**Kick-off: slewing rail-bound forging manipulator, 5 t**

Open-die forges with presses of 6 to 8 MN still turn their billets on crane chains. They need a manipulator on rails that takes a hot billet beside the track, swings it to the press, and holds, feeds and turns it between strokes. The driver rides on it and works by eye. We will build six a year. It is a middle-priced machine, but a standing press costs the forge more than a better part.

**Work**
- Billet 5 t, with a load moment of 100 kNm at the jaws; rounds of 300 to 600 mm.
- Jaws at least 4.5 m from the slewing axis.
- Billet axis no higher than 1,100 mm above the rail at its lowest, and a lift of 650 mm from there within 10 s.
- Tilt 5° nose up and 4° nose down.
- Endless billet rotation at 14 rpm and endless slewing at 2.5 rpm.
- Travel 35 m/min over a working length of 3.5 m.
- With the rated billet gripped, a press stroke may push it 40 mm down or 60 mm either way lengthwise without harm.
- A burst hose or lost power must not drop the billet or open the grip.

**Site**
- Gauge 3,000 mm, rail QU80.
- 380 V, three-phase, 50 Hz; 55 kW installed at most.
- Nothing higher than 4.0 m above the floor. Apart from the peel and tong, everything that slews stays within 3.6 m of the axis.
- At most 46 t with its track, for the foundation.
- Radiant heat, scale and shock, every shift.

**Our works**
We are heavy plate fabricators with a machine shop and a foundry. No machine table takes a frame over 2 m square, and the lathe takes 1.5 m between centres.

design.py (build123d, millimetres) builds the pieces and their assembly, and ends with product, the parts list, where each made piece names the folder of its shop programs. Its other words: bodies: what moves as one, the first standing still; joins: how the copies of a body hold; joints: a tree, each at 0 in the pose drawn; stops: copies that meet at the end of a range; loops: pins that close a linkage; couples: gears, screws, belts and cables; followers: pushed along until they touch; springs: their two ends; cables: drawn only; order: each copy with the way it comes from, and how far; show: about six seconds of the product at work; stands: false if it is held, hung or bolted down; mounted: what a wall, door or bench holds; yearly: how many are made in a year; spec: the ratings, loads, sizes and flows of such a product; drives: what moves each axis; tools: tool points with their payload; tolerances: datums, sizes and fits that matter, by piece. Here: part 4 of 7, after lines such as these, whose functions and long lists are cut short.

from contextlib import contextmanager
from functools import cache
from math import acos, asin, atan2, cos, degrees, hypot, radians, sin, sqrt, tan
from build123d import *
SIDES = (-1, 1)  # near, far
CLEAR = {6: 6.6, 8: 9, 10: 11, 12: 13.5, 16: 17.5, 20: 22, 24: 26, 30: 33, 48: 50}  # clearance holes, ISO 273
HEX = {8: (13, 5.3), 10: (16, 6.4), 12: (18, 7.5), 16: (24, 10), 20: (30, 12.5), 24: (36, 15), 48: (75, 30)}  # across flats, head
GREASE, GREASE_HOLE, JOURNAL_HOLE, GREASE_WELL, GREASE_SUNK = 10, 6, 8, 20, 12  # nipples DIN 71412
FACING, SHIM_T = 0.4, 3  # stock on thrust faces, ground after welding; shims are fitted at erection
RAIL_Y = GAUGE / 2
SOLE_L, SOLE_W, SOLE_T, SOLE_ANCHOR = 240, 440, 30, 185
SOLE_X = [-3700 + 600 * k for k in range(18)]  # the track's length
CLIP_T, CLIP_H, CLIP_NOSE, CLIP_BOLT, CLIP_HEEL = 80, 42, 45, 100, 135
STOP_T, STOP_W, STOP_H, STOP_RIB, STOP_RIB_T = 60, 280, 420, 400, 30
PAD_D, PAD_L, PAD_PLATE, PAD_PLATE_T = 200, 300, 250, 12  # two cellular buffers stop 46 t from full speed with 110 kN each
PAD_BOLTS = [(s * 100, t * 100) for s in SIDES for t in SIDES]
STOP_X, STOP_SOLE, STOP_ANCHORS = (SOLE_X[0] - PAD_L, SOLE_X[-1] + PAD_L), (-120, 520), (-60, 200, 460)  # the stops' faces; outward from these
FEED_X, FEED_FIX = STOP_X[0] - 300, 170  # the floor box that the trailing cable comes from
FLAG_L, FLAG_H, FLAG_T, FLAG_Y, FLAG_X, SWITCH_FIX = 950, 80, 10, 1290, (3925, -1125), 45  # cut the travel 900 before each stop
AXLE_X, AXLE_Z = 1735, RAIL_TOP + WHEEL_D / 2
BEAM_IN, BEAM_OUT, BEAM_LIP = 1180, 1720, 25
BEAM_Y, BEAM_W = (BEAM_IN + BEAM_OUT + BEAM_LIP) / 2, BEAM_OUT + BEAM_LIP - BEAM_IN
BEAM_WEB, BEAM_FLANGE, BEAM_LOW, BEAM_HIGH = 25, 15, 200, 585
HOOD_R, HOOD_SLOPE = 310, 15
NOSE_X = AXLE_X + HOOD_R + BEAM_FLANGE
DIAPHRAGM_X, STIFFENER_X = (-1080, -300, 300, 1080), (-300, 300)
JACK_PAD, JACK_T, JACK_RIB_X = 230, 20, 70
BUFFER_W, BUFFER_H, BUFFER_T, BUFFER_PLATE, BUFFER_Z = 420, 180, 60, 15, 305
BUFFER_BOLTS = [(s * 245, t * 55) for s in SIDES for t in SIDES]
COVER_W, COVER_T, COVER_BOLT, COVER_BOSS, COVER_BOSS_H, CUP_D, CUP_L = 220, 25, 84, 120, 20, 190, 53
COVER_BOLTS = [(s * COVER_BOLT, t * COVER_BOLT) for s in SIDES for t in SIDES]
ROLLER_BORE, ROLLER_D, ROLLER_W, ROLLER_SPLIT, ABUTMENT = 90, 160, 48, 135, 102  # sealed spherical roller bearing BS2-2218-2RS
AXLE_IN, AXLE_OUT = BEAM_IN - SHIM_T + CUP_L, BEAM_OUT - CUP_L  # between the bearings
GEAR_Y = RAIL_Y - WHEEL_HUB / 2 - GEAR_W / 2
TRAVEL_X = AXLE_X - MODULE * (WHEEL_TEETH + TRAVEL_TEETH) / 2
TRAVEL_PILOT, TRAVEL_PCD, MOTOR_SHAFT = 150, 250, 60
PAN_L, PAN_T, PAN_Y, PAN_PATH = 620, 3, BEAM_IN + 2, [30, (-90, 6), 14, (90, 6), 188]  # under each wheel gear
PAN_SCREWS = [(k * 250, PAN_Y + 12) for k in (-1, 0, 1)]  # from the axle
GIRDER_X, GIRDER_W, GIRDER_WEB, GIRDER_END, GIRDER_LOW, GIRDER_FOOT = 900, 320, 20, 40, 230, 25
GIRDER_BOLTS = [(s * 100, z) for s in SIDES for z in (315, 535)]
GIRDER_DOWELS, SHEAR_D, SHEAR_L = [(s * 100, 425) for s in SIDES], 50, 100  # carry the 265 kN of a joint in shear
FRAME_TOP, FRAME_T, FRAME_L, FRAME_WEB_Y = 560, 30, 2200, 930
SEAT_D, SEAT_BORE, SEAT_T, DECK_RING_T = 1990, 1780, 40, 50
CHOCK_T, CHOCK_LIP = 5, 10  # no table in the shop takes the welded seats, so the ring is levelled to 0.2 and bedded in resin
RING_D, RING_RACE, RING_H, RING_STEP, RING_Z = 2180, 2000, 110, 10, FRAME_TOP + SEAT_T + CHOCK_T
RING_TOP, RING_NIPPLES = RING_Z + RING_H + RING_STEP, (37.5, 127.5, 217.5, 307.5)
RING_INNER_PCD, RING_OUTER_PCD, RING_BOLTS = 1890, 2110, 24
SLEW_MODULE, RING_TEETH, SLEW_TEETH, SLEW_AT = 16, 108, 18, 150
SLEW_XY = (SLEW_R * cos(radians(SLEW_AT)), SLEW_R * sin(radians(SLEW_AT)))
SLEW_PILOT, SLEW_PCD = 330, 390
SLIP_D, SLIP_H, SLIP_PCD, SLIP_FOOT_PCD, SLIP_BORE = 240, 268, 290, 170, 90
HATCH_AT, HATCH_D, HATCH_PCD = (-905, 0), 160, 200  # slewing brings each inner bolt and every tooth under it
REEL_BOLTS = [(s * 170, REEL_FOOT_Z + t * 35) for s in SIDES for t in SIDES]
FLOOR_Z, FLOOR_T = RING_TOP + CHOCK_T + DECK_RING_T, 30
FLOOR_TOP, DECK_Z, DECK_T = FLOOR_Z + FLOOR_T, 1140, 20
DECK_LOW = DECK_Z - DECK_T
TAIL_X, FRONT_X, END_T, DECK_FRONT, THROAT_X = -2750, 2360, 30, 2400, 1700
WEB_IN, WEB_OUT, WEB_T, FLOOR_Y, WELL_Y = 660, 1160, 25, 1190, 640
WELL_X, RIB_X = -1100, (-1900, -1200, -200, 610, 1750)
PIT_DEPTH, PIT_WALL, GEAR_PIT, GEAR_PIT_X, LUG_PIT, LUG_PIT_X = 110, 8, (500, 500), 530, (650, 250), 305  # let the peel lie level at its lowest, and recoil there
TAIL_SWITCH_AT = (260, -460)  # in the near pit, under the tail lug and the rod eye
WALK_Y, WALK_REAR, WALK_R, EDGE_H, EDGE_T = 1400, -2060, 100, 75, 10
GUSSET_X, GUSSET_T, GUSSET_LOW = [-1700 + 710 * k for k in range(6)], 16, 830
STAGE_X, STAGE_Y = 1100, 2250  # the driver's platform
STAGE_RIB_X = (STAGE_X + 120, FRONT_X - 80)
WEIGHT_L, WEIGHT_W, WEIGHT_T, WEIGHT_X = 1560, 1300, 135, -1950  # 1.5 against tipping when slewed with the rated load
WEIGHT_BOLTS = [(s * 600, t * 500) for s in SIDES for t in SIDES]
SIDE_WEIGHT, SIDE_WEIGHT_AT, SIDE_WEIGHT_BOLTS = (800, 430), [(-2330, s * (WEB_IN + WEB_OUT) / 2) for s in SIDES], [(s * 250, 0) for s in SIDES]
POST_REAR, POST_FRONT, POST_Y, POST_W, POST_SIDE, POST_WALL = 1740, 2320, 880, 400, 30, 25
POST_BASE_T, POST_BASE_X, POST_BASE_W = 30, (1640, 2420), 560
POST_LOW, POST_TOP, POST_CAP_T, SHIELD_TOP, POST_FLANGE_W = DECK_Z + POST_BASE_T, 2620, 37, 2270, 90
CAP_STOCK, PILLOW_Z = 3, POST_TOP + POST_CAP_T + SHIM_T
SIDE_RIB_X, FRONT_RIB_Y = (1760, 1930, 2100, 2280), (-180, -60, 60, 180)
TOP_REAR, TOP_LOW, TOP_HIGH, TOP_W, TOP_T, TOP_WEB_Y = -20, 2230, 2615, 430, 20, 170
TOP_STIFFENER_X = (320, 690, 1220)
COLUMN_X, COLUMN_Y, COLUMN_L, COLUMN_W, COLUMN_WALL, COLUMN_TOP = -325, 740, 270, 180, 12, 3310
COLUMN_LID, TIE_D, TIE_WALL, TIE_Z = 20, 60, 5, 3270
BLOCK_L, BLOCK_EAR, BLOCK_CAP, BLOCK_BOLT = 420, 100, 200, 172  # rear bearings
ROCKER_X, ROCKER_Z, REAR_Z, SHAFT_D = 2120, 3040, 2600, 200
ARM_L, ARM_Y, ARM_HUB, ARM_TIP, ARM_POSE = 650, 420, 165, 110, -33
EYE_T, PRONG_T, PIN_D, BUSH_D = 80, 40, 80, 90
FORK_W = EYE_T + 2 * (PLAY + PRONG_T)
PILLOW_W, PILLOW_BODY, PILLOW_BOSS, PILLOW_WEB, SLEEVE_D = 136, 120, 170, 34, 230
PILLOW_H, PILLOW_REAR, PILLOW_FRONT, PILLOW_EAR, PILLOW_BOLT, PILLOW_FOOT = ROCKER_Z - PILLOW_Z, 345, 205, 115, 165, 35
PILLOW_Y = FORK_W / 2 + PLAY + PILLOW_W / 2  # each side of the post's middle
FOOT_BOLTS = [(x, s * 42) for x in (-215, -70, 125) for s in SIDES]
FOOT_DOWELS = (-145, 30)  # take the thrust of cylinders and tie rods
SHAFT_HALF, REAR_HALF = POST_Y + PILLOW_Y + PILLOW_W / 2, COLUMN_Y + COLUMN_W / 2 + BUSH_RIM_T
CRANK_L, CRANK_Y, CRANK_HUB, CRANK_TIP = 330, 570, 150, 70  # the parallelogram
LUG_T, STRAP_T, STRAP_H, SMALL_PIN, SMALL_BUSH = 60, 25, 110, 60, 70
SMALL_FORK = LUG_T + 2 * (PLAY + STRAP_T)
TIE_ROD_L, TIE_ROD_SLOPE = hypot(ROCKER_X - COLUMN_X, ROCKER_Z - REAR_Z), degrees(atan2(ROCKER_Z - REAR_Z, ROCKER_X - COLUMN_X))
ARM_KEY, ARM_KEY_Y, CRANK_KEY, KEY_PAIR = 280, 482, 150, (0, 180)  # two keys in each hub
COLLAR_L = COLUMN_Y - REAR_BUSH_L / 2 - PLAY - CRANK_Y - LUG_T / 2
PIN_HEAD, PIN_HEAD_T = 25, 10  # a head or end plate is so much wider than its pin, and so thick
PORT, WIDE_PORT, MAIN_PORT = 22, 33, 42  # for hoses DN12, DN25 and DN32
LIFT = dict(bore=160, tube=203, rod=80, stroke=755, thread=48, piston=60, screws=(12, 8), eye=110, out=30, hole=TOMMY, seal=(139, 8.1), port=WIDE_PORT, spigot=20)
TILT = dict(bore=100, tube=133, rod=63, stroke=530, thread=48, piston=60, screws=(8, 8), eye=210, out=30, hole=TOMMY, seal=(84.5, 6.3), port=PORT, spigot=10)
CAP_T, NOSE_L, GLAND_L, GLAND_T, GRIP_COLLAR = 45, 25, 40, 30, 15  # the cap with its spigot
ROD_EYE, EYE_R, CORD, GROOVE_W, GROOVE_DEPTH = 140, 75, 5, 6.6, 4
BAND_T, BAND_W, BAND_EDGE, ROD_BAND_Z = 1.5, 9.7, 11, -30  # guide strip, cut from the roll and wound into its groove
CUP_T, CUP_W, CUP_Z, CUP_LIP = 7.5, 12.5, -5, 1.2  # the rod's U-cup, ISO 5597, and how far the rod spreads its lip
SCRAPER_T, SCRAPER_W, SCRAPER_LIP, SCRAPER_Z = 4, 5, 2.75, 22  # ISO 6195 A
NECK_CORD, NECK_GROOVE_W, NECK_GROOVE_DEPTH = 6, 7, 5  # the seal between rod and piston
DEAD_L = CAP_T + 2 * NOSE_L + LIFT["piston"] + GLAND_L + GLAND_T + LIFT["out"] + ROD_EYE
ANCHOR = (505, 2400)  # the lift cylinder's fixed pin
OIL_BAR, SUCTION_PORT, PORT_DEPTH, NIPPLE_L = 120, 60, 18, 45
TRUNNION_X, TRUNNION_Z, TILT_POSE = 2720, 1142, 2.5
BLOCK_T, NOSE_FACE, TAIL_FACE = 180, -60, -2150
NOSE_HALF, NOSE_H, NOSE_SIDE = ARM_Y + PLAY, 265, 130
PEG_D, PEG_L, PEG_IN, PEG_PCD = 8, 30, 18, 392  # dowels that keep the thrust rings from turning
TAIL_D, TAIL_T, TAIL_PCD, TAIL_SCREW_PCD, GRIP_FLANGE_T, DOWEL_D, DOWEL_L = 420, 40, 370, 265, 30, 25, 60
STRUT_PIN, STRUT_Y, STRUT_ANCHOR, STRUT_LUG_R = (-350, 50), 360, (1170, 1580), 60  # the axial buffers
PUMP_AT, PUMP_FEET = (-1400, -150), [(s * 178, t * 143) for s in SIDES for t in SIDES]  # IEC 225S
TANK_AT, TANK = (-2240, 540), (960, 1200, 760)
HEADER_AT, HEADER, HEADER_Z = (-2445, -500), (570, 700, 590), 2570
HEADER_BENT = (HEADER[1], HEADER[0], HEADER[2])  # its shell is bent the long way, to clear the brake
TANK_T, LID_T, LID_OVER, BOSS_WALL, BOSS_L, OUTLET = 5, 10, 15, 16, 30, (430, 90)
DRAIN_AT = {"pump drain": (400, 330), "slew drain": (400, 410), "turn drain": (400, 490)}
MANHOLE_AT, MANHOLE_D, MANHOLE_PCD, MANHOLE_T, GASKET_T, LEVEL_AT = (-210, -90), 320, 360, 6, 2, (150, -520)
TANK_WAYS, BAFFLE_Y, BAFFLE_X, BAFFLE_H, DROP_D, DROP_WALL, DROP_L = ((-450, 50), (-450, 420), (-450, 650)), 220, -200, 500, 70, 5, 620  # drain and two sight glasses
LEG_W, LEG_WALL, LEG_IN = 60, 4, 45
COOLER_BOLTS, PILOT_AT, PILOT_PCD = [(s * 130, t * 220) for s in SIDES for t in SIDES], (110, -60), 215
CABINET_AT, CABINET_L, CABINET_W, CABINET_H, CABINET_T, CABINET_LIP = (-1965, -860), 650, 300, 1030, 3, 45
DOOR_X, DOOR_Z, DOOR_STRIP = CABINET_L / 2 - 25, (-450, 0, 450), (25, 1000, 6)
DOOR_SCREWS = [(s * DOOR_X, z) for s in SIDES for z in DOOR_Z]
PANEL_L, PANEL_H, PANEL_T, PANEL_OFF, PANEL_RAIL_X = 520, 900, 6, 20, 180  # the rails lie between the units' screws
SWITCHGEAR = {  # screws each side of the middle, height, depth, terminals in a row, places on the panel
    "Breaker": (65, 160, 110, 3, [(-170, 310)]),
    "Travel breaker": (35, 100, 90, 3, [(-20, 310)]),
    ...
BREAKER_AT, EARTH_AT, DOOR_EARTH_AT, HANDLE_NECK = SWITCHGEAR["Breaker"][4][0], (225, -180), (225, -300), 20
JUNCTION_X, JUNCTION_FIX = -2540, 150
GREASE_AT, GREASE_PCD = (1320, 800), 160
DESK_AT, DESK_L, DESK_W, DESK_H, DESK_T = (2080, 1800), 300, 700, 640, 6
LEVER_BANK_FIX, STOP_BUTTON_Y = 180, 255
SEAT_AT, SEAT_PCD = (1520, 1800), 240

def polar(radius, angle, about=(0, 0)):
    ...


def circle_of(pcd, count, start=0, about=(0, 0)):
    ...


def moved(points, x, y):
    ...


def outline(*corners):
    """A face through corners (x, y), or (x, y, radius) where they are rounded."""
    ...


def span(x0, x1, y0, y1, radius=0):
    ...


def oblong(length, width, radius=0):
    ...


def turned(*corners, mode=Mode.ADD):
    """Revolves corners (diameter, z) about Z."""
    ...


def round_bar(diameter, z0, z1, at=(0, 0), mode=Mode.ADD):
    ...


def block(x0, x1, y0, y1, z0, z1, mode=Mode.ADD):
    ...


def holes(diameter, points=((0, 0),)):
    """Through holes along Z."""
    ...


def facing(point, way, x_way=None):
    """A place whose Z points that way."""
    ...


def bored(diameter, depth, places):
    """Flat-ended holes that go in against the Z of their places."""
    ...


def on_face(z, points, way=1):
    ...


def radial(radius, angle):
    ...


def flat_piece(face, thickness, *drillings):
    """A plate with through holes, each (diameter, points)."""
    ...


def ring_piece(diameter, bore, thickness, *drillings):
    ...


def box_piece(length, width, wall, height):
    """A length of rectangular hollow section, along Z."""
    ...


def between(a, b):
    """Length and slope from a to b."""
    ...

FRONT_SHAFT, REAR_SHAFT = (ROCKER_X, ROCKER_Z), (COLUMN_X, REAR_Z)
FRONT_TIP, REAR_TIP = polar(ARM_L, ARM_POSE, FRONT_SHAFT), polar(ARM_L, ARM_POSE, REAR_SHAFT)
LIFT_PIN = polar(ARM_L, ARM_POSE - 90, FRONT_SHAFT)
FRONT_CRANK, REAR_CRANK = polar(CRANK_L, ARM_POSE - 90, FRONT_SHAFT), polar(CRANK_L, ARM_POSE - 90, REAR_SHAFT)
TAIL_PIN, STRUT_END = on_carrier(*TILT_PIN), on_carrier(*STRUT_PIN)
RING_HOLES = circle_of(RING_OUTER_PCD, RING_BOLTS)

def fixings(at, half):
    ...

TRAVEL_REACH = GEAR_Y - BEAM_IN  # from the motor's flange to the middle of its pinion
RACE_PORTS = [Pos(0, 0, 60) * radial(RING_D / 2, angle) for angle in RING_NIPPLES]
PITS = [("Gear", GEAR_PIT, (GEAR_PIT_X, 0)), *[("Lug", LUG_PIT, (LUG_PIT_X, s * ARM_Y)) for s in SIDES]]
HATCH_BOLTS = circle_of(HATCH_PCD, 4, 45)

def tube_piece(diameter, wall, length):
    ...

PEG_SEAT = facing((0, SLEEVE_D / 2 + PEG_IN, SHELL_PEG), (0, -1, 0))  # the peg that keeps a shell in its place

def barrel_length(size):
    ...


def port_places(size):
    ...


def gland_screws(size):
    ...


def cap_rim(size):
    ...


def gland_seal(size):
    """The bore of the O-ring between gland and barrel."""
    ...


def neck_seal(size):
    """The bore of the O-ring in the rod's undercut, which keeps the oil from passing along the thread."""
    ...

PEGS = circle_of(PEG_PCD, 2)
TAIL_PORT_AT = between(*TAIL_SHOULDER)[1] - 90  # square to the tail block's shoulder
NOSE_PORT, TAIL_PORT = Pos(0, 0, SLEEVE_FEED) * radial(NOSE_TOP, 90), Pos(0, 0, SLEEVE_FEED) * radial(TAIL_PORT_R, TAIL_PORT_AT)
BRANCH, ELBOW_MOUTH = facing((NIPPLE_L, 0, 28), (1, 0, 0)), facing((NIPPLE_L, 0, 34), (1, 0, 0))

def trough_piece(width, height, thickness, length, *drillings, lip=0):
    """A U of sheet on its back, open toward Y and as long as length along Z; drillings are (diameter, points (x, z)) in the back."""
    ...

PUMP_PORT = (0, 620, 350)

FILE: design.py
@cache
def make_pump_set():
    """Motor, bell housing and pump along Y, on the motor's feet."""
    with BuildPart() as unit:
        with BuildPart(mode=Mode.PRIVATE) as line:
            turned((0, -420), (360, -420), (420, -370), (420, -240), (310, -230), (310, 250), (430, 250), (430, 290), (260, 480), (230, 480), (230, 760), (0, 760))
        add(facing((0, 0, 225), (0, 1, 0)) * line.part)
        block(-215, 215, -180, 180, 0, 25)
        block(-110, 110, -180, 180, 25, 130)
        block(-90, 90, -100, 100, 360, 480)  # terminal box
        round_bar(70, 300, PUMP_PORT[2], PUMP_PORT[:2])
        bored(MAIN_PORT, PORT_DEPTH, [Pos(*PUMP_PORT)])
        holes(CLEAR[16], PUMP_FEET)
    return unit.part


def tank_shell(size, outlet, port, more=()):
    with BuildPart() as shell:
        add(trough_piece(size[0], size[2], TANK_T, size[1] - 2 * TANK_T))
        bored(port + 7, TANK_T, [outlet])
        for place in more:
            bored(WIDE_PORT + 7, TANK_T, [place])
    return shell.part


def tank_end(size):
    return flat_piece(span(-size[0] / 2, size[0] / 2, 0, size[2]), TANK_T)


TANK_OUTLET, HEADER_OUTLET = facing((TANK[0] / 2, OUTLET[1], -OUTLET[0]), (1, 0, 0)), facing((0, 0, 0), (0, -1, 0))
TANK_REAR = [facing((-TANK[0] / 2, height, z), (-1, 0, 0)) for z, height in TANK_WAYS]
MANHOLE_BOLTS = circle_of(MANHOLE_PCD, 8)
THERMOSTAT_AT, PROBE_L = (-170, -400), 400
FILLER_AT, FILLER_FIX = (-170, 230), 45
FILLER_SCREWS = [(FILLER_AT[0] + s * FILLER_FIX, FILLER_AT[1]) for s in SIDES]
COOLER_AT = (220, 0)


def tank_lid(size, *drillings):
    return flat_piece(oblong(size[0] + 2 * LID_OVER, size[1] + 2 * LID_OVER, 10), LID_T, (60, [FILLER_AT]), (6, FILLER_SCREWS), *drillings)


@cache
def make_tank_shell():
    return tank_shell(TANK, TANK_OUTLET, SUCTION_PORT, TANK_REAR)


@cache
def make_tank_end():
    return tank_end(TANK)


@cache
def make_tank_lid():
    return tank_lid(TANK, (10, moved(COOLER_BOLTS, *COOLER_AT) + moved(MANHOLE_BOLTS, *MANHOLE_AT)), (60, [COOLER_AT]), (MANHOLE_D, [MANHOLE_AT]),
                    (PORT, [THERMOSTAT_AT, LEVEL_AT, *DRAIN_AT.values()]))


@cache
def make_manhole_cover():
    return ring_piece(MANHOLE_PCD + 40, 0, MANHOLE_T, (CLEAR[10], MANHOLE_BOLTS))


@cache
def make_manhole_gasket():
    return ring_piece(MANHOLE_PCD + 40, MANHOLE_D, GASKET_T, (CLEAR[10], MANHOLE_BOLTS))


@cache
def make_drop_pipe():  # takes the return under the oil
    return tube_piece(DROP_D, DROP_WALL, DROP_L)


@cache
def make_tank_baffle():  # leads the return the long way round to the suction
    wall = TANK[0] / 2 - TANK_T
    return flat_piece(outline((BAFFLE_X, TANK_T), (wall - 25, TANK_T), (wall, TANK_T + 25), (wall, BAFFLE_H), (BAFFLE_X, BAFFLE_H)), TANK_T)


@cache
def make_header_shell():
    return tank_shell(HEADER_BENT, HEADER_OUTLET, WIDE_PORT)


@cache
def make_header_end():
    return tank_end(HEADER_BENT)


@cache
def make_header_lid():
    return tank_lid(HEADER, (10, circle_of(PILOT_PCD, 4, 45, PILOT_AT)), (130, [PILOT_AT]))


@cache
def make_tank_boss():
    return ring_piece(SUCTION_PORT + 2 * BOSS_WALL, SUCTION_PORT, BOSS_L)


@cache
def make_header_boss():
    return ring_piece(WIDE_PORT + 2 * BOSS_WALL, WIDE_PORT, BOSS_L)


@cache
def make_header_leg():
    return box_piece(LEG_W, LEG_W, LEG_WALL, HEADER_Z - DECK_Z)


@cache
def make_filler_cap():
    with BuildPart() as cap:
        turned((0, -60), (56, -60), (56, 0), (110, 0), (110, 4), (60, 4), (60, 35), (74, 35), (74, 70, 8), (0, 70))
        holes(CLEAR[6], [(s * FILLER_FIX, 0) for s in SIDES])
    return cap.part


@cache
def make_oil_cooler():
    with BuildPart() as cooler:
        block(-150, 150, -240, 240, 0, 6)
        block(-60, 40, -190, 190, 6, 400)
        with Locations(facing((90, 0, 205), (1, 0, 0))):
            Cylinder(170, 100)
        holes(CLEAR[10], COOLER_BOLTS)
    return cooler.part


@cache
def make_pilot_pump():
    with BuildPart() as pump:
        turned((0, -400), (110, -400), (110, -300), (50, -300), (50, -20), (126, -20), (126, 0), (250, 0), (250, 12), (130, 12), (130, 60), (180, 70), (180, 270, 20), (0, 270))
        block(-45, 45, -150, -80, 110, 210)
        holes(CLEAR[10], circle_of(PILOT_PCD, 4, 45))
    return pump.part


@cache
def make_grease_pump():
    with BuildPart() as unit:
        round_bar(GREASE_PCD + 40, 0, 12)
        round_bar(70, 12, 300)
        extrude(Plane.XY.offset(300) * oblong(200, 200, 12), 710, dir=(0, 0, 1))
        bored(CLEAR[12], 12, on_face(12, circle_of(GREASE_PCD, 4, 45)))
    return unit.part



CABLE_ENTRY = [(x, 60 - CABINET_H / 2) for x in (-200, -100, 0, 100)]
ROOF_ENTRY, GROMMET = (220, -60), 63


@cache
def make_grommet(hole, wall):
    with BuildPart() as grommet:
        half = [(hole - 8, wall / 2 + 3), (hole + 6, wall / 2 + 3), (hole + 6, wall / 2), (hole, wall / 2)]
        turned(*half, *[(d, -z) for d, z in reversed(half)])
    return grommet.part


@cache
def make_cabinet_shell():
    with BuildPart() as shell:
        add(trough_piece(CABINET_L, CABINET_W, CABINET_T, CABINET_H, (GROMMET, CABLE_ENTRY), lip=CABINET_LIP))
        bored(CLEAR[6], CABINET_T, [facing((x, CABINET_W, z), (0, 1, 0)) for x, z in DOOR_SCREWS])
    return shell.part


@cache
def make_cabinet_roof():
    return flat_piece(oblong(CABINET_L + 20, CABINET_W + 20, 5), CABINET_T, (GROMMET, [ROOF_ENTRY]))


@cache
def make_cabinet_door():
    return flat_piece(oblong(CABINET_L - 16, CABINET_H - 16, 8), CABINET_T, (CLEAR[6], [*DOOR_SCREWS, DOOR_EARTH_AT]), (22.5, [BREAKER_AT]))


@cache
def make_door_handle():
    """Works the breaker from outside, takes a padlock, and holds the door shut while it is on."""
    with BuildPart() as handle:
        round_bar(22, -HANDLE_NECK, 0)
        extrude(oblong(70, 70, 8), 12, dir=(0, 0, 1))
        extrude(Plane.XY.offset(12) * span(-12, 12, -70, 25, 10), 28, dir=(0, 0, 1))
    return handle.part


@cache
def make_door_strip():
    width, length, thickness = DOOR_STRIP
    return flat_piece(oblong(width, length), thickness, (6, [(0, z) for z in DOOR_Z]))


GEAR_SCREWS = [point for half, *_, places in SWITCHGEAR.values() for at in places for point in fixings(at, half)]


@cache
def make_switch_panel():
    return flat_piece(oblong(PANEL_L, PANEL_H - 100, 5), PANEL_T, (6, [*GEAR_SCREWS, EARTH_AT]))


@cache
def make_panel_rail():
    return flat_piece(oblong(PANEL_OFF, PANEL_OFF), PANEL_H - 140)


@cache
def make_switch_unit(name):
    """A moulded body with rows of terminals, on a foot with two screws."""
    half, height, depth, poles, _ = SWITCHGEAR[name]
    width = half - 12
    with BuildPart() as unit:
        block(-half - 10, half + 10, -20, 20, 0, 4)
        block(-width, width, -height / 2, height / 2, 0, depth * 0.6)
        block(-width, width, -height / 4, height / 4, 0, depth)
        with Locations((0, 0, depth * 0.6 + 3)), GridLocations(2 * width / poles, height * 0.75, poles, 2):
            Cylinder(min(6, 0.7 * width / poles, height / 10), 6)
        if name == "Breaker":  # its shaft reaches the door's handle
            round_bar(12, depth, CABINET_W - PANEL_OFF - PANEL_T - HANDLE_NECK)
        holes(CLEAR[6], fixings((0, 0), half))
    return unit.part


@cache
def make_junction_box():
    """Hangs outside the deck's edge, which lies along X."""
    with BuildPart() as box:
        extrude(Plane.XY.offset(-160) * span(-210, 210, -200, -2, 10), 205, dir=(0, 0, 1))
        block(-216, 216, -206, 0, 45, 55)
        block(-JUNCTION_FIX - 25, JUNCTION_FIX + 25, -10, 85, 0, 10)
        holes(CLEAR[12], [(s * JUNCTION_FIX, 60) for s in SIDES])
    return box.part


@cache
def make_desk():
    return trough_piece(DESK_W, DESK_H, DESK_T, DESK_L, (6, fixings((0, 0), LEVER_BANK_FIX)), (22.5, fixings((0, 0), STOP_BUTTON_Y)), (50, [(0, 0)]))


@cache
def make_lever_bank():
    """Six levers, each of which sets a speed: travel, slew, lift, tilt, rotation and grip."""
    with BuildPart() as bank:
        block(-LEVER_BANK_FIX - 15, LEVER_BANK_FIX + 15, -60, 60, 0, 5)
        block(15 - LEVER_BANK_FIX, LEVER_BANK_FIX - 15, -60, 60, 5, 70)
        for k in range(6):
            round_bar(12, 70, 230, at=(54 * k - 135, 0))
            round_bar(32, 230, 275, at=(54 * k - 135, 0))
        holes(CLEAR[6], fixings((0, 0), LEVER_BANK_FIX))
    return bank.part


@cache
def make_stop_button():
    with BuildPart() as button:
        turned((0, -50), (22, -50), (22, 0), (32, 0), (32, 14), (20, 14), (20, 22), (44, 22), (44, 36, 8), (0, 36))
    return button.part


@cache
def make_start_button():
    """Twin keys, on and off, for the pumps."""
    with BuildPart() as button:
        round_bar(22, -50, 0)
        extrude(oblong(30, 56, 10), 10, dir=(0, 0, 1))
        for s in SIDES:
            block(-10, 10, s * 4, s * 22, 10, 14)
    return button.part


@cache
def make_driver_seat():
    with BuildPart() as seat:
        round_bar(SEAT_PCD + 40, 0, 12)
        round_bar(80, 12, 420)
        extrude(Plane.XY.offset(420) * oblong(400, 420, 70), 70, dir=(0, 0, 1))
        extrude(Plane.YZ.offset(-230) * span(-190, 190, 470, 860, 70), 60, dir=(1, 0, 0))
        bored(CLEAR[12], 12, on_face(12, circle_of(SEAT_PCD, 4, 45)))
    return seat.part


# Fasteners: the face that bears is at z = 0. Bolts are class 8.8 unless their name says more.

def hexagon(across, z0, z1):
    with BuildSketch(Plane.XY.offset(z0)) as flats:
        RegularPolygon(across / 2, 6, major_radius=False)
    extrude(flats.sketch, z1 - z0)


@cache
def make_bolt(size, length):
    with BuildPart() as bolt:
        hexagon(HEX[size][0], 0, HEX[size][1])
        round_bar(size, -length, 0)
    return bolt.part


@cache
def make_screw(size, length):
    with BuildPart() as screw:
        round_bar({6: 10, 8: 13, 10: 16, 12: 18, 20: 30, 30: 45}[size], 0, size)
        round_bar(size, -length, 0)
    return screw.part


@cache
def make_nut(size, across, height):
    with BuildPart() as nut:
        hexagon(across, 0, height)
        holes(size)
    return nut.part


# Where each copy lies, what holds it and how it gets there, in the order of assembly

PLACES, BODIES, JOINS, ORDER, HOSE_ENDS, CYLINDER_PORTS = {}, {}, [], [], {}, {}
BENCH = [ORDER]
UP, DOWN, AHEAD, BACK, NEAR, FAR = Vector(0, 0, 1), Vector(0, 0, -1), Vector(1, 0, 0), Vector(-1, 0, 0), Vector(0, -1, 0), Vector(0, 1, 0)


def side(y, x=0, z=0, turn=0):
    """A plate seen from the near side: its X runs ahead, turned up by turn, and its Y up."""
    return Pos(x, y, z) * Rot(0, -turn, 0) * Rot(90, 0, 0)


def across(x, y=0, z=0, hand=1):
    """A plate across the track: its X runs to that hand, and its Y up."""
    return facing((x, y, z), (hand, 0, 0), (0, hand, 0))


def lying(z, hand, y=0):
    """A level plate whose Y runs to that hand."""
    return facing((0, y, z), (0, 0, hand), (1, 0, 0))


def axis_of(place):
    return place.z_axis.direction


def step(names, way, travel):
    if isinstance(way, list):
        return {"put": names, "path": [list(move) for move in way]}
    return {"put": names, "from": [round(v, 5) for v in way], "travel": travel}


def enter(piece, body, place):
    PLACES.setdefault(piece, []).append(place)
    name = f"{piece}-{len(PLACES[piece])}"
    BODIES.setdefault(body, []).append(name)
    return name


def fit(piece, body, places, way=UP, travel=500, **joins):
    """Puts in one copy or a list of them. way is a direction, a path, or None for each copy's own Z; joins name what each is joined to."""
    many = isinstance(places, list)
    names, steps = [], {}
    for place in places if many else [places]:
        names.append(enter(piece, body, place))
        move = step([], axis_of(place) if way is None else way, travel)
        steps.setdefault(str(move), move)["put"].append(names[-1])
        JOINS.extend([names[-1], other, kind] for kind, others in joins.items() for other in ([others] if isinstance(others, str) else others))
    BENCH[-1].extend(steps.values())
    return names if many else names[0]


def fit_unit(parts, way=UP, travel=500):
    """The parts (piece, body, place) of one bought unit go in together."""
    names = [enter(*part) for part in parts]
    BENCH[-1].append(step(names, way, travel))
    return names


def lay_in(piece, body, places, how, **joins):
    """Bands that are wound, and resin that is poured, where they stay."""
    for place in places:
        name = enter(piece, body, place)
        JOINS.extend([name, other, kind] for kind, other in joins.items())
        BENCH[-1].append({"put": [name], "in_place": how})


@contextmanager
def group(title, way=UP, travel=1500):
    """What is fitted inside is built aside, and then brought in as one."""
    BENCH.append([])
    yield
    steps = BENCH.pop()
    steps[0] = {"put": steps[0]["put"]} if "put" in steps[0] else steps[0]
    BENCH[-1] += [{"group": title, "steps": steps}, step(["@" + title], way, travel)]


def bolts(size, length, body, place, points, z=0, kind="Bolt"):
    """Bolts whose heads bear at the height z of a place."""
    return fit(f"{kind} M{size}x{length}", body, [place * Pos(x, y, z) for x, y in points], None, length + 10)


def bolts_round(size, length, body, place, points, z, reach):
    """Bolts round something that stands behind them: each comes in from the side."""
    for x, y in points:
        seat = place * Pos(x, y, z)
        outward = (seat.position - (place * Pos(0, 0, z)).position).normalized()
        fit(f"Bolt M{size}x{length}", body, seat, [axis_of(place) * (length + 20), (FAR * 2 if outward.Z < -0.95 else outward) * reach])


def pin(piece, body, at, y, hand, grip, frame=Location(), then=(), blind=()):
    """A headed pin that goes in from that hand through a fork centred on y, and its end plate. then and blind: their further ways out."""
    head = frame * facing((at[0], y + hand * grip / 2, at[1]), (0, hand, 0))
    tip = head * Pos(0, 0, -grip) * Rot(180, 0, 0)
    way = [axis_of(head) * (grip + 5), *then]
    if piece == "Link pin":
        fit(piece, body, head, way)
    else:
        with group(f"{piece.lower()} {len(PLACES.get(piece, [])) + 1}", way):
            fit(piece, body, head)
            fit("Grease nipple", body, head * Pos(0, 0, PIN_HEAD_T - GREASE_SUNK - 2), None, 40)
    fit("Small pin plate" if piece == "Rod pin" else "Pin plate", body, tip * Pos(0, 0, PIN_HEAD_T / 2), [axis_of(tip) * 35, *blind])
    fit("Bolt M16x30", body, tip * Pos(0, 0, PIN_HEAD_T), [axis_of(tip) * 35, *blind])


def nipple(name, body, port, piece="Nipple M22", travel=60, then=(), length=NIPPLE_L):
    """Screws a hose's end into a port, and notes under that name where the hose leaves."""
    fit(piece, body, port, [axis_of(port) * travel, *then])
    HOSE_ENDS[name] = port * (ELBOW_MOUTH if piece == "Hose elbow" else Pos(0, 0, length))
    if piece == "Hose tee":
        HOSE_ENDS[name + " branch"] = port * BRANCH


def name_of(hand):
    return "near" if hand < 0 else "far"


def end_of(hand):
    return "rear" if hand < 0 else "front"


def lay_track():
    for s in SIDES:
        y = s * RAIL_Y
        soles = fit("Sole plate", "track", [Pos(x, y, SOLE_T / 2) for x in SOLE_X])
        ends = [Pos(x, y) * Rot(0, 0, 90 - 90 * e) for x, e in zip(STOP_X, SIDES)]
        for end in ends:
            sole = fit("Stop sole", "track", end * Pos(0, 0, SOLE_T / 2))
            stop = fit("Track stop", "track", end * across(STOP_T / 2, 0, SOLE_T), weld=sole)
            fit("Stop rib", "track", end * side(0, STOP_T, SOLE_T), weld=[sole, stop])
        flag = FLAG_X[s > 0]
        fit("Limit flag", "track", side(s * FLAG_Y, flag, SOLE_T), weld=[sole for sole, x in zip(soles, SOLE_X) if abs(x - flag) < FLAG_L / 2])
        fit("Rail", "track", across(sum(STOP_X) / 2, y, SOLE_T))
        fit("Rail clip", "track", [across(x, y, SOLE_T, t) for x in SOLE_X for t in SIDES])
        bolts(20, 70, "track", Pos(0, y), [(x, t * CLIP_BOLT) for x in SOLE_X for t in SIDES], SOLE_T + CLIP_H)
        for end in ends:
            face = end * across(0, 0, BUFFER_Z, -1)
            fit("Track buffer", "track", face)
            fit("Bolt M16x45", "track", [face * Pos(x, y, PAD_PLATE_T) for x, y in PAD_BOLTS], [axis_of(face) * (PAD_L + 60), UP * 500])
    fit("Feed box", "track", Pos(FEED_X, 0))


def weld_cross_frame():
    top = fit("Frame top", "truck", Pos(0, 0, FRAME_TOP - FRAME_T / 2))
    inner = fit("Girder web", "truck", [across(e * (GIRDER_X - (GIRDER_W - GIRDER_WEB) / 2)) for e in SIDES], DOWN, weld=top)
    fit("Frame web", "truck", [side(s * FRAME_WEB_Y) for s in SIDES], DOWN, weld=[top, *inner])
    for e, web in zip(SIDES, inner):
        webs = [web, fit("Reel web" if e < 0 else "Girder web", "truck", across(e * (GIRDER_X + (GIRDER_W - GIRDER_WEB) / 2)), DOWN, weld=top)]
        foot = fit("Girder foot", "truck", Pos(e * GIRDER_X, 0, GIRDER_LOW - GIRDER_FOOT / 2), DOWN, weld=webs)
        for s in SIDES:
            end = fit("Girder end", "truck", side(s * (BEAM_IN - GIRDER_END / 2), e * GIRDER_X), DOWN, weld=[*webs, foot, top])
            seats = [facing((x, s * (BEAM_IN - SHEAR_L / 2), z), (0, s, 0)) for x, z in moved(GIRDER_DOWELS, e * GIRDER_X, 0)]
            fit("Shear dowel", "truck", seats, None, SHEAR_L, press=end)
    fit("Seat ring", "truck", Pos(0, 0, FRAME_TOP + SEAT_T / 2), weld=top)

def weld_side_beam(s):
    out, middle = Vector(0, s, 0), (BEAM_LOW + BEAM_HIGH) / 2
    sole = fit("Beam sole", "truck", lying(BEAM_LOW - BEAM_FLANGE / 2, s))
    inner = fit("Inner web", "truck", side(s * (BEAM_IN + BEAM_WEB / 2)), weld=sole)
    outer = fit("Outer web", "truck", side(s * (BEAM_OUT - BEAM_WEB / 2)), weld=sole)
    webs = [inner, outer]
    fit("Beam diaphragm", "truck", [across(x, s * (BEAM_IN + BEAM_OUT) / 2, middle) for x in DIAPHRAGM_X], weld=webs)
    fit("Beam top", "truck", Pos(0, s * BEAM_Y, BEAM_HIGH + BEAM_FLANGE / 2), weld=webs)
    for e in SIDES:
        fit("Wheel hood", "truck", facing((e * (AXLE_X + HOOD_R), s * BEAM_Y, BEAM_LOW), (0, e, 0), (0, 0, 1)), weld=[*webs, sole])
    fit("Beam stiffener", "truck", [across(x, s * (BEAM_OUT + BEAM_LIP / 2), middle) for x in STIFFENER_X], out, weld=outer)
    pad = fit("Jack pad", "truck", side(s * (BEAM_OUT + JACK_T / 2), 0, BEAM_LOW + 30 + JACK_PAD / 2), out, weld=outer)
    fit("Jack rib", "truck", [across(e * JACK_RIB_X, s * (BEAM_OUT + JACK_T), BEAM_LOW + 30 + JACK_PAD / 2, s) for e in SIDES], out, weld=pad)


def fit_wheel(s, e):
    body, out = f"{name_of(s)} {end_of(e)} wheel", Vector(0, s, 0)
    axle = facing((e * AXLE_X, 0, AXLE_Z), out, AHEAD)
    at = lambda y: axle * Pos(0, 0, y)
    hubs = [fit("Guide wheel" if s < 0 else "Free wheel", body, at(RAIL_Y), DOWN, 700), fit("Wheel gear", body, at(GEAR_Y), DOWN, 700)]
    with group(body + " axle", out, 700):
        shaft = fit("Axle", body, axle, press=hubs)
        fit("Wheel key", body, at(RAIL_Y), AHEAD, 50)
        fit("Gear key", body, at(GEAR_Y), AHEAD, 50)
    fit("Cover shim", "truck", at(BEAM_IN - SHIM_T / 2), -out, 100)
    for way, seat, face in ((out, AXLE_OUT + ROLLER_W / 2, BEAM_OUT), (-out, AXLE_IN - ROLLER_W / 2, BEAM_IN - SHIM_T)):
        inner, outer = fit_unit([("Bearing inner ring", body, at(seat)), ("Bearing outer ring", "truck", at(seat))], way, 100)
        JOINS.append([inner, shaft, "press"])
        cover = facing((e * AXLE_X, s * face, AXLE_Z), way, AHEAD)
        fit("Hub cover", "truck", cover, None, 100, press=outer)
        bolts(16, 50, "truck", cover, COVER_BOLTS, COVER_T)
        fit("Grease nipple", "truck", cover * Pos(0, 0, COVER_T + COVER_BOSS_H), None, 40)


def fit_geared_motor(title, parts, frame, reach, phase, fixed, turning, points):
    """A motor with its keyed pinion goes in through its pilot hole."""
    shaft = frame * Rot(0, 0, phase)
    with group(title, -axis_of(frame), reach + 150):
        _, output = fit_unit([(parts[0], fixed, frame), (parts[1], turning, shaft)])
        fit("Pinion key", turning, shaft * Pos(0, 0, reach), shaft.x_axis.direction, 50)
        fit(parts[2], turning, shaft * Pos(0, 0, reach), None, 200, press=output)
    bolts_round(16, 45, fixed, frame * Rot(0, 180, 0), points, 20, 150)


def build_truck():
    with group("cross frame"):
        weld_cross_frame()
    fit("Girder grommet", "truck", [across(e * GIRDER_X + t * (GIRDER_W - GIRDER_WEB) / 2, 0, AXLE_Z, t) for e in SIDES for t in SIDES], None, 60)
    for s in SIDES:
        with group(f"{name_of(s)} side beam", Vector(0, s, 0), 500):
            weld_side_beam(s)
        web, sole = facing((0, s * (BEAM_IN + BEAM_WEB), 0), (0, s, 0), (-s, 0, 0)), BEAM_LOW - BEAM_FLANGE
        fit("Screw M30x60", "truck", [web * Pos(*point) for e in SIDES for point in moved(GIRDER_BOLTS, e * GIRDER_X, 0)], None, 700)
        for e in SIDES:
            corner, nose = f"{name_of(s)} {end_of(e)}", across(e * NOSE_X, s * BEAM_Y, BUFFER_Z, e)
            with group(f"{corner} buffer", AHEAD * e, 200):
                base = fit("Buffer plate", "truck", nose * Pos(0, 0, BUFFER_PLATE / 2))
                fit("Buffer block", "truck", nose * Pos(0, 0, BUFFER_PLATE + BUFFER_T / 2), None, weld=base)
            bolts(12, 30, "truck", nose, BUFFER_BOLTS, BUFFER_PLATE)
            fit_wheel(s, e)
            motor = facing((e * TRAVEL_X, s * BEAM_IN, AXLE_Z), (0, s, 0), (0, 0, -s * e))  # all four wheels drive and brake, as the load slews over any of them
            fit_geared_motor(f"{corner} drive", ("Travel motor", "Travel motor shaft", "Travel pinion"), motor, TRAVEL_REACH, 0,
                             "truck", f"{corner} pinion", circle_of(TRAVEL_PCD, 4, 45))
            fit("Gear pan", "truck", across(e * AXLE_X, s * PAN_Y, sole - PAN_T, s), DOWN, 100)
            fit("Screw M6x12", "truck", on_face(sole - PAN_T, [(e * AXLE_X + x, s * y) for x, y in PAN_SCREWS], -1), None, 50)
        switch = facing((0, s * FLAG_Y, sole), DOWN, AHEAD)
        fit("Limit switch", "truck", switch, None, 100)
        bolts(6, 12, "truck", switch, fixings((0, 0), SWITCH_FIX), 4, "Screw")
    reel = across(-GIRDER_X - GIRDER_W / 2, hand=-1)
    fit("Cable reel", "truck", reel, None, 900)
    bolts(16, 35, "truck", reel, REEL_BOLTS, 15)


def weld_deck():
    """Gives the three deck plates."""
    floor = fit("Deck floor", "deck", Pos(0, 0, FLOOR_Z + FLOOR_T / 2))
    fit("Deck ring", "deck", Pos(0, 0, FLOOR_Z - DECK_RING_T / 2), DOWN, weld=floor)
    for name, _, at in PITS:
        wall = fit(f"{name} pit", "deck", Pos(*at, FLOOR_Z - PIT_DEPTH / 2), DOWN, weld=floor)
        fit(f"{'Switch' if at[1] < 0 else name} pit floor", "deck", Pos(*at, FLOOR_Z - PIT_DEPTH - PIT_WALL / 2), DOWN, weld=wall)
    tail = fit("Tail wall", "deck", across(TAIL_X - END_T / 2), BACK, weld=floor)
    webs = {s: [fit(piece, "deck", side(s * y), weld=[floor, tail]) for piece, y in (("Deck web", WEB_IN + WEB_T / 2), ("Window web", WEB_OUT - WEB_T / 2))] for s in SIDES}
    wall = fit("Well wall", "deck", across(WELL_X - DECK_T / 2), weld=[floor, webs[-1][0], webs[1][0]])
    for piece, at, points in [("Counterweight", (WEIGHT_X, 0), WEIGHT_BOLTS)] + [("Side weight", at, SIDE_WEIGHT_BOLTS) for at in SIDE_WEIGHT_AT]:
        for k in range(2):
            fit(piece, "deck", Pos(*at, FLOOR_TOP + WEIGHT_T * (k + 0.5)))
        bolts(24, 300, "deck", Pos(*at), points, FLOOR_TOP + 2 * WEIGHT_T)
    plates, level = {}, Pos(0, 0, DECK_Z - DECK_T / 2)
    for s in SIDES:
        out = Vector(0, s, 0)
        fit("Deck rib", "deck", [across(x, hand=s) for x in RIB_X], weld=webs[s])
        front = fit("Front wall", "deck", across(FRONT_X + END_T / 2, hand=s), AHEAD, weld=[*webs[s], floor])
        plates[s] = fit("Near deck" if s < 0 else "Far deck", "deck", level, weld=[*webs[s], front, tail])
        fit("Walkway gusset", "deck", [across(x, hand=s) for x in GUSSET_X if s < 0 or x < STAGE_X], out, weld=[webs[s][1], plates[s]])
    fit("Platform gusset", "deck", [across(x) for x in STAGE_RIB_X], Vector(0, 1, 0), 1200, weld=[webs[1][1], plates[1]])
    fit("Near edge", "deck", Pos(WALK_REAR, -WALK_Y, DECK_LOW - EDGE_H / 2), DOWN, weld=plates[-1])
    fit("Far edge", "deck", side(WALK_Y - EDGE_T / 2), DOWN, weld=plates[1])
    fit("Platform edge", "deck", Pos(STAGE_X + EDGE_T, WALK_Y, DECK_LOW - EDGE_H / 2) * Rot(0, 0, 90), DOWN, weld=plates[1])
    return plates[-1], plates[1], fit("Tail deck", "deck", level, weld=[*plates.values(), wall])


def fit_slewing_gear():
    lay_in("Lower chock", "truck", [Pos(0, 0, RING_Z - CHOCK_T / 2)], "poured", glue="Seat ring-1")
    _, outer = fit_unit([("Slewing inner ring", "truck", Pos(0, 0, RING_Z)), ("Slewing outer ring", "deck", Pos(0, 0, RING_Z))])
    bolts(24, 130, "truck", Location(), circle_of(RING_INNER_PCD, RING_BOLTS), RING_Z + RING_H - 20)
    fit("Grease nipple", "deck", [Pos(0, 0, RING_Z) * port for port in RACE_PORTS], None, 40)
    lay_in("Upper chock", "deck", [Pos(0, 0, RING_TOP)], "poured", glue=outer)
    with group("deck frame"):
        plates = weld_deck()
    fit("Bolt M24x130", "deck", [Pos(x, y, FLOOR_TOP) for x, y in RING_HOLES], UP, 450)
    hatch, switch = Pos(*HATCH_AT, FLOOR_TOP), Pos(*TAIL_SWITCH_AT, FLOOR_Z - PIT_DEPTH)
    fit("Hatch cover", "deck", hatch * Pos(0, 0, 3))
    bolts(10, 25, "deck", hatch, HATCH_BOLTS, 6)
    fit("Limit switch", "deck", switch)
    bolts(6, 12, "deck", switch, fixings((0, 0), SWITCH_FIX), 4, "Screw")
    fit_unit([("Slip ring core", "truck", Pos(0, 0, FRAME_TOP)), ("Slip ring housing", "deck", Pos(0, 0, FRAME_TOP))])
    bolts(12, 50, "truck", Rot(180, 0, 0), circle_of(SLIP_FOOT_PCD, 4, 45), FRAME_T - FRAME_TOP)
    bolts(12, 35, "deck", Location(), circle_of(SLIP_PCD, 4, 45), FLOOR_TOP + 12)
    drive = Pos(*SLEW_XY, FLOOR_TOP)
    fit_unit([("Slew drive", "deck", drive), ("Slew pinion", "slew pinion", drive * Rot(0, 0, SLEW_AT))])
    bolts(20, 60, "deck", drive, circle_of(SLEW_PCD, 8, 22.5), 30)
    return plates


def erect_side_frame(s, deck):
    """Post, rear column and the top beam between them. Gives what others are welded to."""
    y, out, caps = s * POST_Y, Vector(0, s, 0), {}
    with group(f"{name_of(s)} post"):
        base = fit("Post base", "deck", Pos(0, y, DECK_Z + POST_BASE_T / 2), weld=deck)
        inner = fit("Post side", "deck", side(y - s * (POST_W - POST_SIDE) / 2), weld=base)
        outer = fit("Sign side" if s < 0 else "Post side", "deck", side(y + s * (POST_W - POST_SIDE) / 2), weld=base)
        fit("Post back", "deck", across(POST_REAR + POST_WALL / 2, y), BACK, weld=[inner, outer, base])
        shield = fit("Heat shield", "deck", across(POST_FRONT + POST_WALL / 2, y), AHEAD, weld=[inner, outer, base])
        for t, wall in ((-s, inner), (s, outer)):
            flange = fit("Post flange", "deck", across(POST_FRONT + POST_WALL / 2, y + t * (POST_W - POST_FLANGE_W) / 2), AHEAD, weld=wall)
            caps[t] = fit("Post cap", "deck", Pos(0, y + t * PILLOW_Y, POST_TOP + POST_CAP_T / 2), weld=[wall, flange])
        fit("Post gusset", "deck", [across(x, y + s * POST_W / 2, POST_LOW, s) for x in SIDE_RIB_X], out, weld=[outer, base])
        fit("Post gusset", "deck", [side(y + dy, POST_FRONT + POST_WALL, POST_LOW) for dy in FRONT_RIB_Y], AHEAD, weld=[shield, base])
    for t, cap in caps.items():
        fit("Dowel", "deck", [Pos(ROCKER_X + x, y + t * PILLOW_Y, PILLOW_Z - DOWEL_L / 2) for x in FOOT_DOWELS], UP, 60, press=cap)
        fit("Pillow shim", "deck", Pos(ROCKER_X, y + t * PILLOW_Y, PILLOW_Z - SHIM_T / 2))
    column = fit("Lower column", "deck", Pos(COLUMN_X, s * COLUMN_Y, (DECK_Z + TOP_LOW) / 2), weld=deck)
    bearing = fit("Rear bearing", "deck", side(s * COLUMN_Y, *REAR_SHAFT), weld=column)
    with group(f"{name_of(s)} top beam", out, 700):
        sole = fit("Top beam sole", "deck", lying(TOP_LOW + TOP_T / 2, s, y))
        lugs = fit("Anchor lug", "deck", [side(y + t * (FORK_W - PRONG_T) / 2) for t in SIDES], weld=sole)
        flange = fit("Top beam flange", "deck", Pos(0, y, TOP_HIGH - TOP_T / 2), weld=lugs)
        webs = [fit("Top beam web", "deck", side(y - s * TOP_WEB_Y), -out, weld=[sole, flange, inner]),
                fit("Top beam face" if s < 0 else "Top beam web", "deck", side(y + s * TOP_WEB_Y), out, weld=[sole, flange, outer])]
        fit("Top beam end", "deck", across(TOP_REAR - TOP_T / 2, y), BACK, weld=[*webs, sole, flange, bearing])
        fit("Top beam stiffener", "deck", [across(x, y, hand=s) for x in TOP_STIFFENER_X], out, weld=webs[1])
    return inner, webs[1]


def fit_cylinder(kind, size, frame, extension, case, ram):
    """Closes a barrel whose rear end lies at frame; the piston stands extension off its stop."""
    way, mouth = axis_of(frame), frame * Pos(0, 0, barrel_length(size))
    shoulder = frame * Pos(0, 0, size["spigot"] + NOSE_L + size["piston"] + extension)
    with group(ram + " and piston", way, barrel_length(size)):
        fit(f"{kind} rod", ram, shoulder)
        fit(f"Seal {neck_seal(size)}x{NECK_CORD}", ram, shoulder * Pos(0, 0, -NECK_GROOVE_W / 2), -way, 100)
        fit(f"{kind} piston", ram, shoulder * Pos(0, 0, -size["piston"]), -way, 100)
        fit(f"{kind} piston seal", ram, shoulder * Pos(0, 0, -size["piston"] / 2), -way, 60)
        lay_in(f"{kind} piston band", ram, [shoulder * Pos(0, 0, -z) for z in (BAND_EDGE, size["piston"] - BAND_EDGE)], "wound")
    with group(case + " gland", way, barrel_length(size) + 200):
        fit(f"{kind} gland", case, mouth)
        fit(f"Seal {gland_seal(size)}x{CORD}", case, mouth * Pos(0, 0, -GLAND_L / 2), -way, 80)
        lay_in(f"{kind} rod band", case, [mouth * Pos(0, 0, ROD_BAND_Z)], "wound")
        fit(f"{kind} rod seal", case, mouth * Pos(0, 0, CUP_Z), way, 60)
        if size["screws"]:
            fit(f"{kind} scraper", case, mouth * Pos(0, 0, SCRAPER_Z), way, 60)
    if size["screws"]:
        bolts(size["screws"][0], 50, case, mouth, gland_screws(size), GLAND_T, "Screw")
    CYLINDER_PORTS[case] = [frame * facing((size["tube"] / 2, 0, z), (1, 0, 0), (0, 0, 1)) for z in port_places(size)]


def build_pinned_cylinder(kind, size, s, y, start, end, ports=None):
    """A cylinder between two pins; ports is the way in which its ports look; left out, they lie on its underside."""
    case, ram = f"{name_of(s)} {kind.lower()} barrel", f"{name_of(s)} {kind.lower()} rod"
    length, slope = between(start, end)
    way, port = polar(1, slope), polar(1, slope - 90)
    frame = facing((start[0], y, start[1]), (way[0], 0, way[1]), (port[0], 0, port[1]) if ports is None else ports) * Pos(0, 0, size["eye"] + cap_rim(size))
    tube = fit(f"{kind} barrel", case, frame)
    cap = fit(f"{kind} cap", case, frame, -axis_of(frame), 100, weld=tube)
    eye = fit(f"{kind} eye", case, side(y, *start, slope), -axis_of(frame), 100, weld=cap)
    fit("Eye bush", case, side(y, *start), None, 100, press=eye)
    fit_cylinder(kind, size, frame, length - size["eye"] - DEAD_L - size["stroke"], case, ram)
    eye = fit("Rod eye", ram, side(y, *end, slope + 180), axis_of(frame), 100)
    fit("Eye bush", ram, side(y, *end), None, 100, press=eye)


def fit_keys(piece, body, seat):
    for angle in KEY_PAIR:
        place = seat * Rot(0, 0, angle)
        fit(piece, body, place, place.x_axis.direction, 50)


def build_rocker(body, piece, centre):
    frame = side(0, *centre, ARM_POSE)
    at = lambda y: frame * Pos(0, 0, -y)
    shaft = fit(piece, body, frame)
    for s in SIDES:
        out = Vector(0, s, 0)
        fit_keys("Arm key", body, at(s * ARM_KEY_Y))
        fit("Rocker arm", body, at(s * ARM_Y), out, 900, press=shaft)
        crank = fit("Tie crank", body, at(s * CRANK_Y) * Rot(0, 90 - 90 * s, 0), out, 700, press=shaft)
        fit("Small bush", body, at(s * CRANK_Y) * Pos(0, -CRANK_L), out, 100, press=crank)
        if piece == "Rear shaft":
            fit("Shaft collar", body, at(s * (CRANK_Y + (LUG_T + COLLAR_L) / 2)), out, 300, press=shaft)
            fit("Rear bush", "deck", at(s * COLUMN_Y), out, 300)
            fit("Grease nipple", body, facing(at(s * REAR_HALF).position, out), None, 40)
        else:
            crank = at(s * POST_Y) * Rot(0, 0, -90)
            fit_keys("Crank key", body, crank)
            fit("Rocker arm", body, crank, out, 400, press=shaft)


def build_rockers():
    """Both rockers, tied together, with the tilt cylinders hanging from the rear one."""
    with group("front rocker"):
        build_rocker("front rocker", "Front shaft", FRONT_SHAFT)
    for s in SIDES:
        body, y = f"{name_of(s)} tie rod", s * CRANK_Y
        line = side(y, *REAR_CRANK, TIE_ROD_SLOPE)
        with group(body, DOWN, 400):
            first = fit("Tie strap", body, line * Pos(0, 0, (STRAP_T - SMALL_FORK) / 2))
            spacers = fit("Strap spacer", body, [line * Pos(TIE_ROD_L * k / 5, 0) for k in range(1, 5)], None, weld=first)
            fit("Tie strap", body, line * Pos(0, 0, (SMALL_FORK - STRAP_T) / 2), None, weld=spacers)
        pin("Rod pin", body, FRONT_CRANK, y, s, SMALL_FORK)
    with group("rear rocker", UP, 600):
        build_rocker("rear rocker", "Rear shaft", REAR_SHAFT)
    for s in SIDES:
        pin("Rod pin", f"{name_of(s)} tie rod", REAR_CRANK, s * CRANK_Y, s, SMALL_FORK)
        with group(f"{name_of(s)} tilt cylinder", DOWN, 400):
            build_pinned_cylinder("Tilt", TILT, s, s * ARM_Y, REAR_TIP, TAIL_PIN, Vector(0, -s, 0))  # inward, clear of the arm at full lift
        pin("Arm pin", "rear rocker", REAR_TIP, s * ARM_Y, s, FORK_W)


def fit_lifting_gear():
    pillows = [side(s * POST_Y + t * PILLOW_Y, *FRONT_SHAFT) for s in SIDES for t in (-s, s)]
    for s in SIDES:
        with group(f"{name_of(s)} lift cylinder", Vector(cos(radians(3)), 0, sin(radians(3))), 2200):
            build_pinned_cylinder("Lift", LIFT, s, s * POST_Y, ANCHOR, LIFT_PIN)
        pin("Arm pin", "deck", ANCHOR, s * POST_Y, -s, FORK_W, then=[Vector(0, -s * 200, 0), UP * 1000], blind=[Vector(0, s * 200, 0)])
    for place in pillows:
        pillow = fit("Pillow block", "deck", place)
        for t in SIDES:
            seats = [place * facing((x, PILLOW_FOOT - PILLOW_H, z), (0, 1, 0), (1, 0, 0)) for x, z in FOOT_BOLTS if z * t > 0]
            fit("Bolt M20x70", "deck", seats, [UP * 75, axis_of(place) * 60 * t])
        fit("Small dowel", "deck", place * Rot(0, 0, 180) * PEG_SEAT, None, 200, press=pillow)
        fit("Rocker shell", "deck", place * Rot(0, 0, 180))
    with group("rockers", UP, 2500):
        build_rockers()
    for s in SIDES:
        pin("Arm pin", "front rocker", LIFT_PIN, s * POST_Y, -s, FORK_W, then=[Vector(0, -s * 600, 0), UP * 1500],
            blind=[AHEAD * 260, Vector(0, -s * 120, 0), AHEAD * 800] if s < 0 else [Vector(0, 200, 0)])
    for k, place in enumerate(pillows):
        fit("Rocker shell", "deck", place)
        with group(f"pillow cap {k + 1}", UP, 500):
            cap = fit("Pillow cap", "deck", place)
            fit("Small dowel", "deck", place * PEG_SEAT, None, 200, press=cap)
        bolts(24, 160, "deck", place * Rot(-90, 0, 0), [(t * PILLOW_BOLT, 0) for t in SIDES], PILLOW_EAR)
        fit("Grease nipple", "deck", place * radial(PILLOW_BOSS, 90), None, 40)
    with group("rear portal"):
        tie = fit("Column tie", "deck", side(0, COLUMN_X, TIE_Z))
        for s in SIDES:
            y = s * COLUMN_Y
            column = fit("Upper column", "deck", Pos(COLUMN_X, y, (REAR_Z + BLOCK_CAP + COLUMN_TOP) / 2), Vector(0, s, 0), weld=tie)
            fit("Column lid", "deck", Pos(COLUMN_X, y, COLUMN_TOP + COLUMN_LID / 2), weld=column)
            fit("Rear bearing cap", "deck", side(y, *REAR_SHAFT), DOWN, weld=column)
    bolts(24, 140, "deck", Pos(COLUMN_X, 0), [(t * BLOCK_BOLT, s * COLUMN_Y) for s in SIDES for t in SIDES], REAR_Z + BLOCK_EAR)


CARRIER = Pos(TRUNNION_X, 0, TRUNNION_Z) * Rot(0, TILT_POSE, 0)
PEEL_WAY = CARRIER.x_axis.direction


def on_peel(x, hand=1, z=0):
    return CARRIER * across(x, 0, z, hand)


def weld_carrier():
    tube = fit("Carrier tube", "carrier", on_peel((NOSE_FACE + TAIL_FACE) / 2))
    nose = fit("Nose block", "carrier", on_peel(NOSE_FACE - BLOCK_T / 2), PEEL_WAY, weld=tube)
    tail = fit("Tail block", "carrier", on_peel(TAIL_FACE + BLOCK_T / 2), -PEEL_WAY, weld=tube)
    fit("Tail lug", "carrier", [CARRIER * side(s * ARM_Y + t * (FORK_W - PRONG_T) / 2) for s in SIDES for t in SIDES], -PEEL_WAY, weld=tail)
    eyes = [(fit("Trunnion plate", "carrier", CARRIER * side(s * (NOSE_HALF + EYE_T / 2)), Vector(0, s, 0), weld=nose),
             fit("Strut lug", "carrier", CARRIER * side(s * STRUT_Y), -PEEL_WAY, weld=nose)) for s in SIDES]
    for s, (trunnion, lug) in zip(SIDES, eyes):
        fit("Eye bush", "carrier", CARRIER * side(s * (NOSE_HALF + EYE_T / 2)), Vector(0, s, 0), 100, press=trunnion)
        fit("Small bush", "carrier", CARRIER * side(s * STRUT_Y, *STRUT_PIN), Vector(0, s, 0), 100, press=lug)
    front, rear = on_peel(NOSE_FACE - BLOCK_T / 2), on_peel(TAIL_FACE + BLOCK_T / 2)
    fit("Peel sleeve", "carrier", front * Rot(0, 0, 90), PEEL_WAY, 250, press=nose)
    fit("Peel sleeve", "carrier", rear * Rot(0, 0, TAIL_PORT_AT), -PEEL_WAY, 250, press=tail)
    fit("Grease union", "carrier", front * NOSE_PORT, None, 40)
    nipple("tail sleeve", "carrier", rear * TAIL_PORT)
    for face, holder in ((on_peel(NOSE_FACE), nose), (on_peel(TAIL_FACE, -1), tail)):
        fit("Small dowel", "carrier", [face * Pos(x, y, -PEG_IN) for x, y in PEGS], None, 40, press=holder)
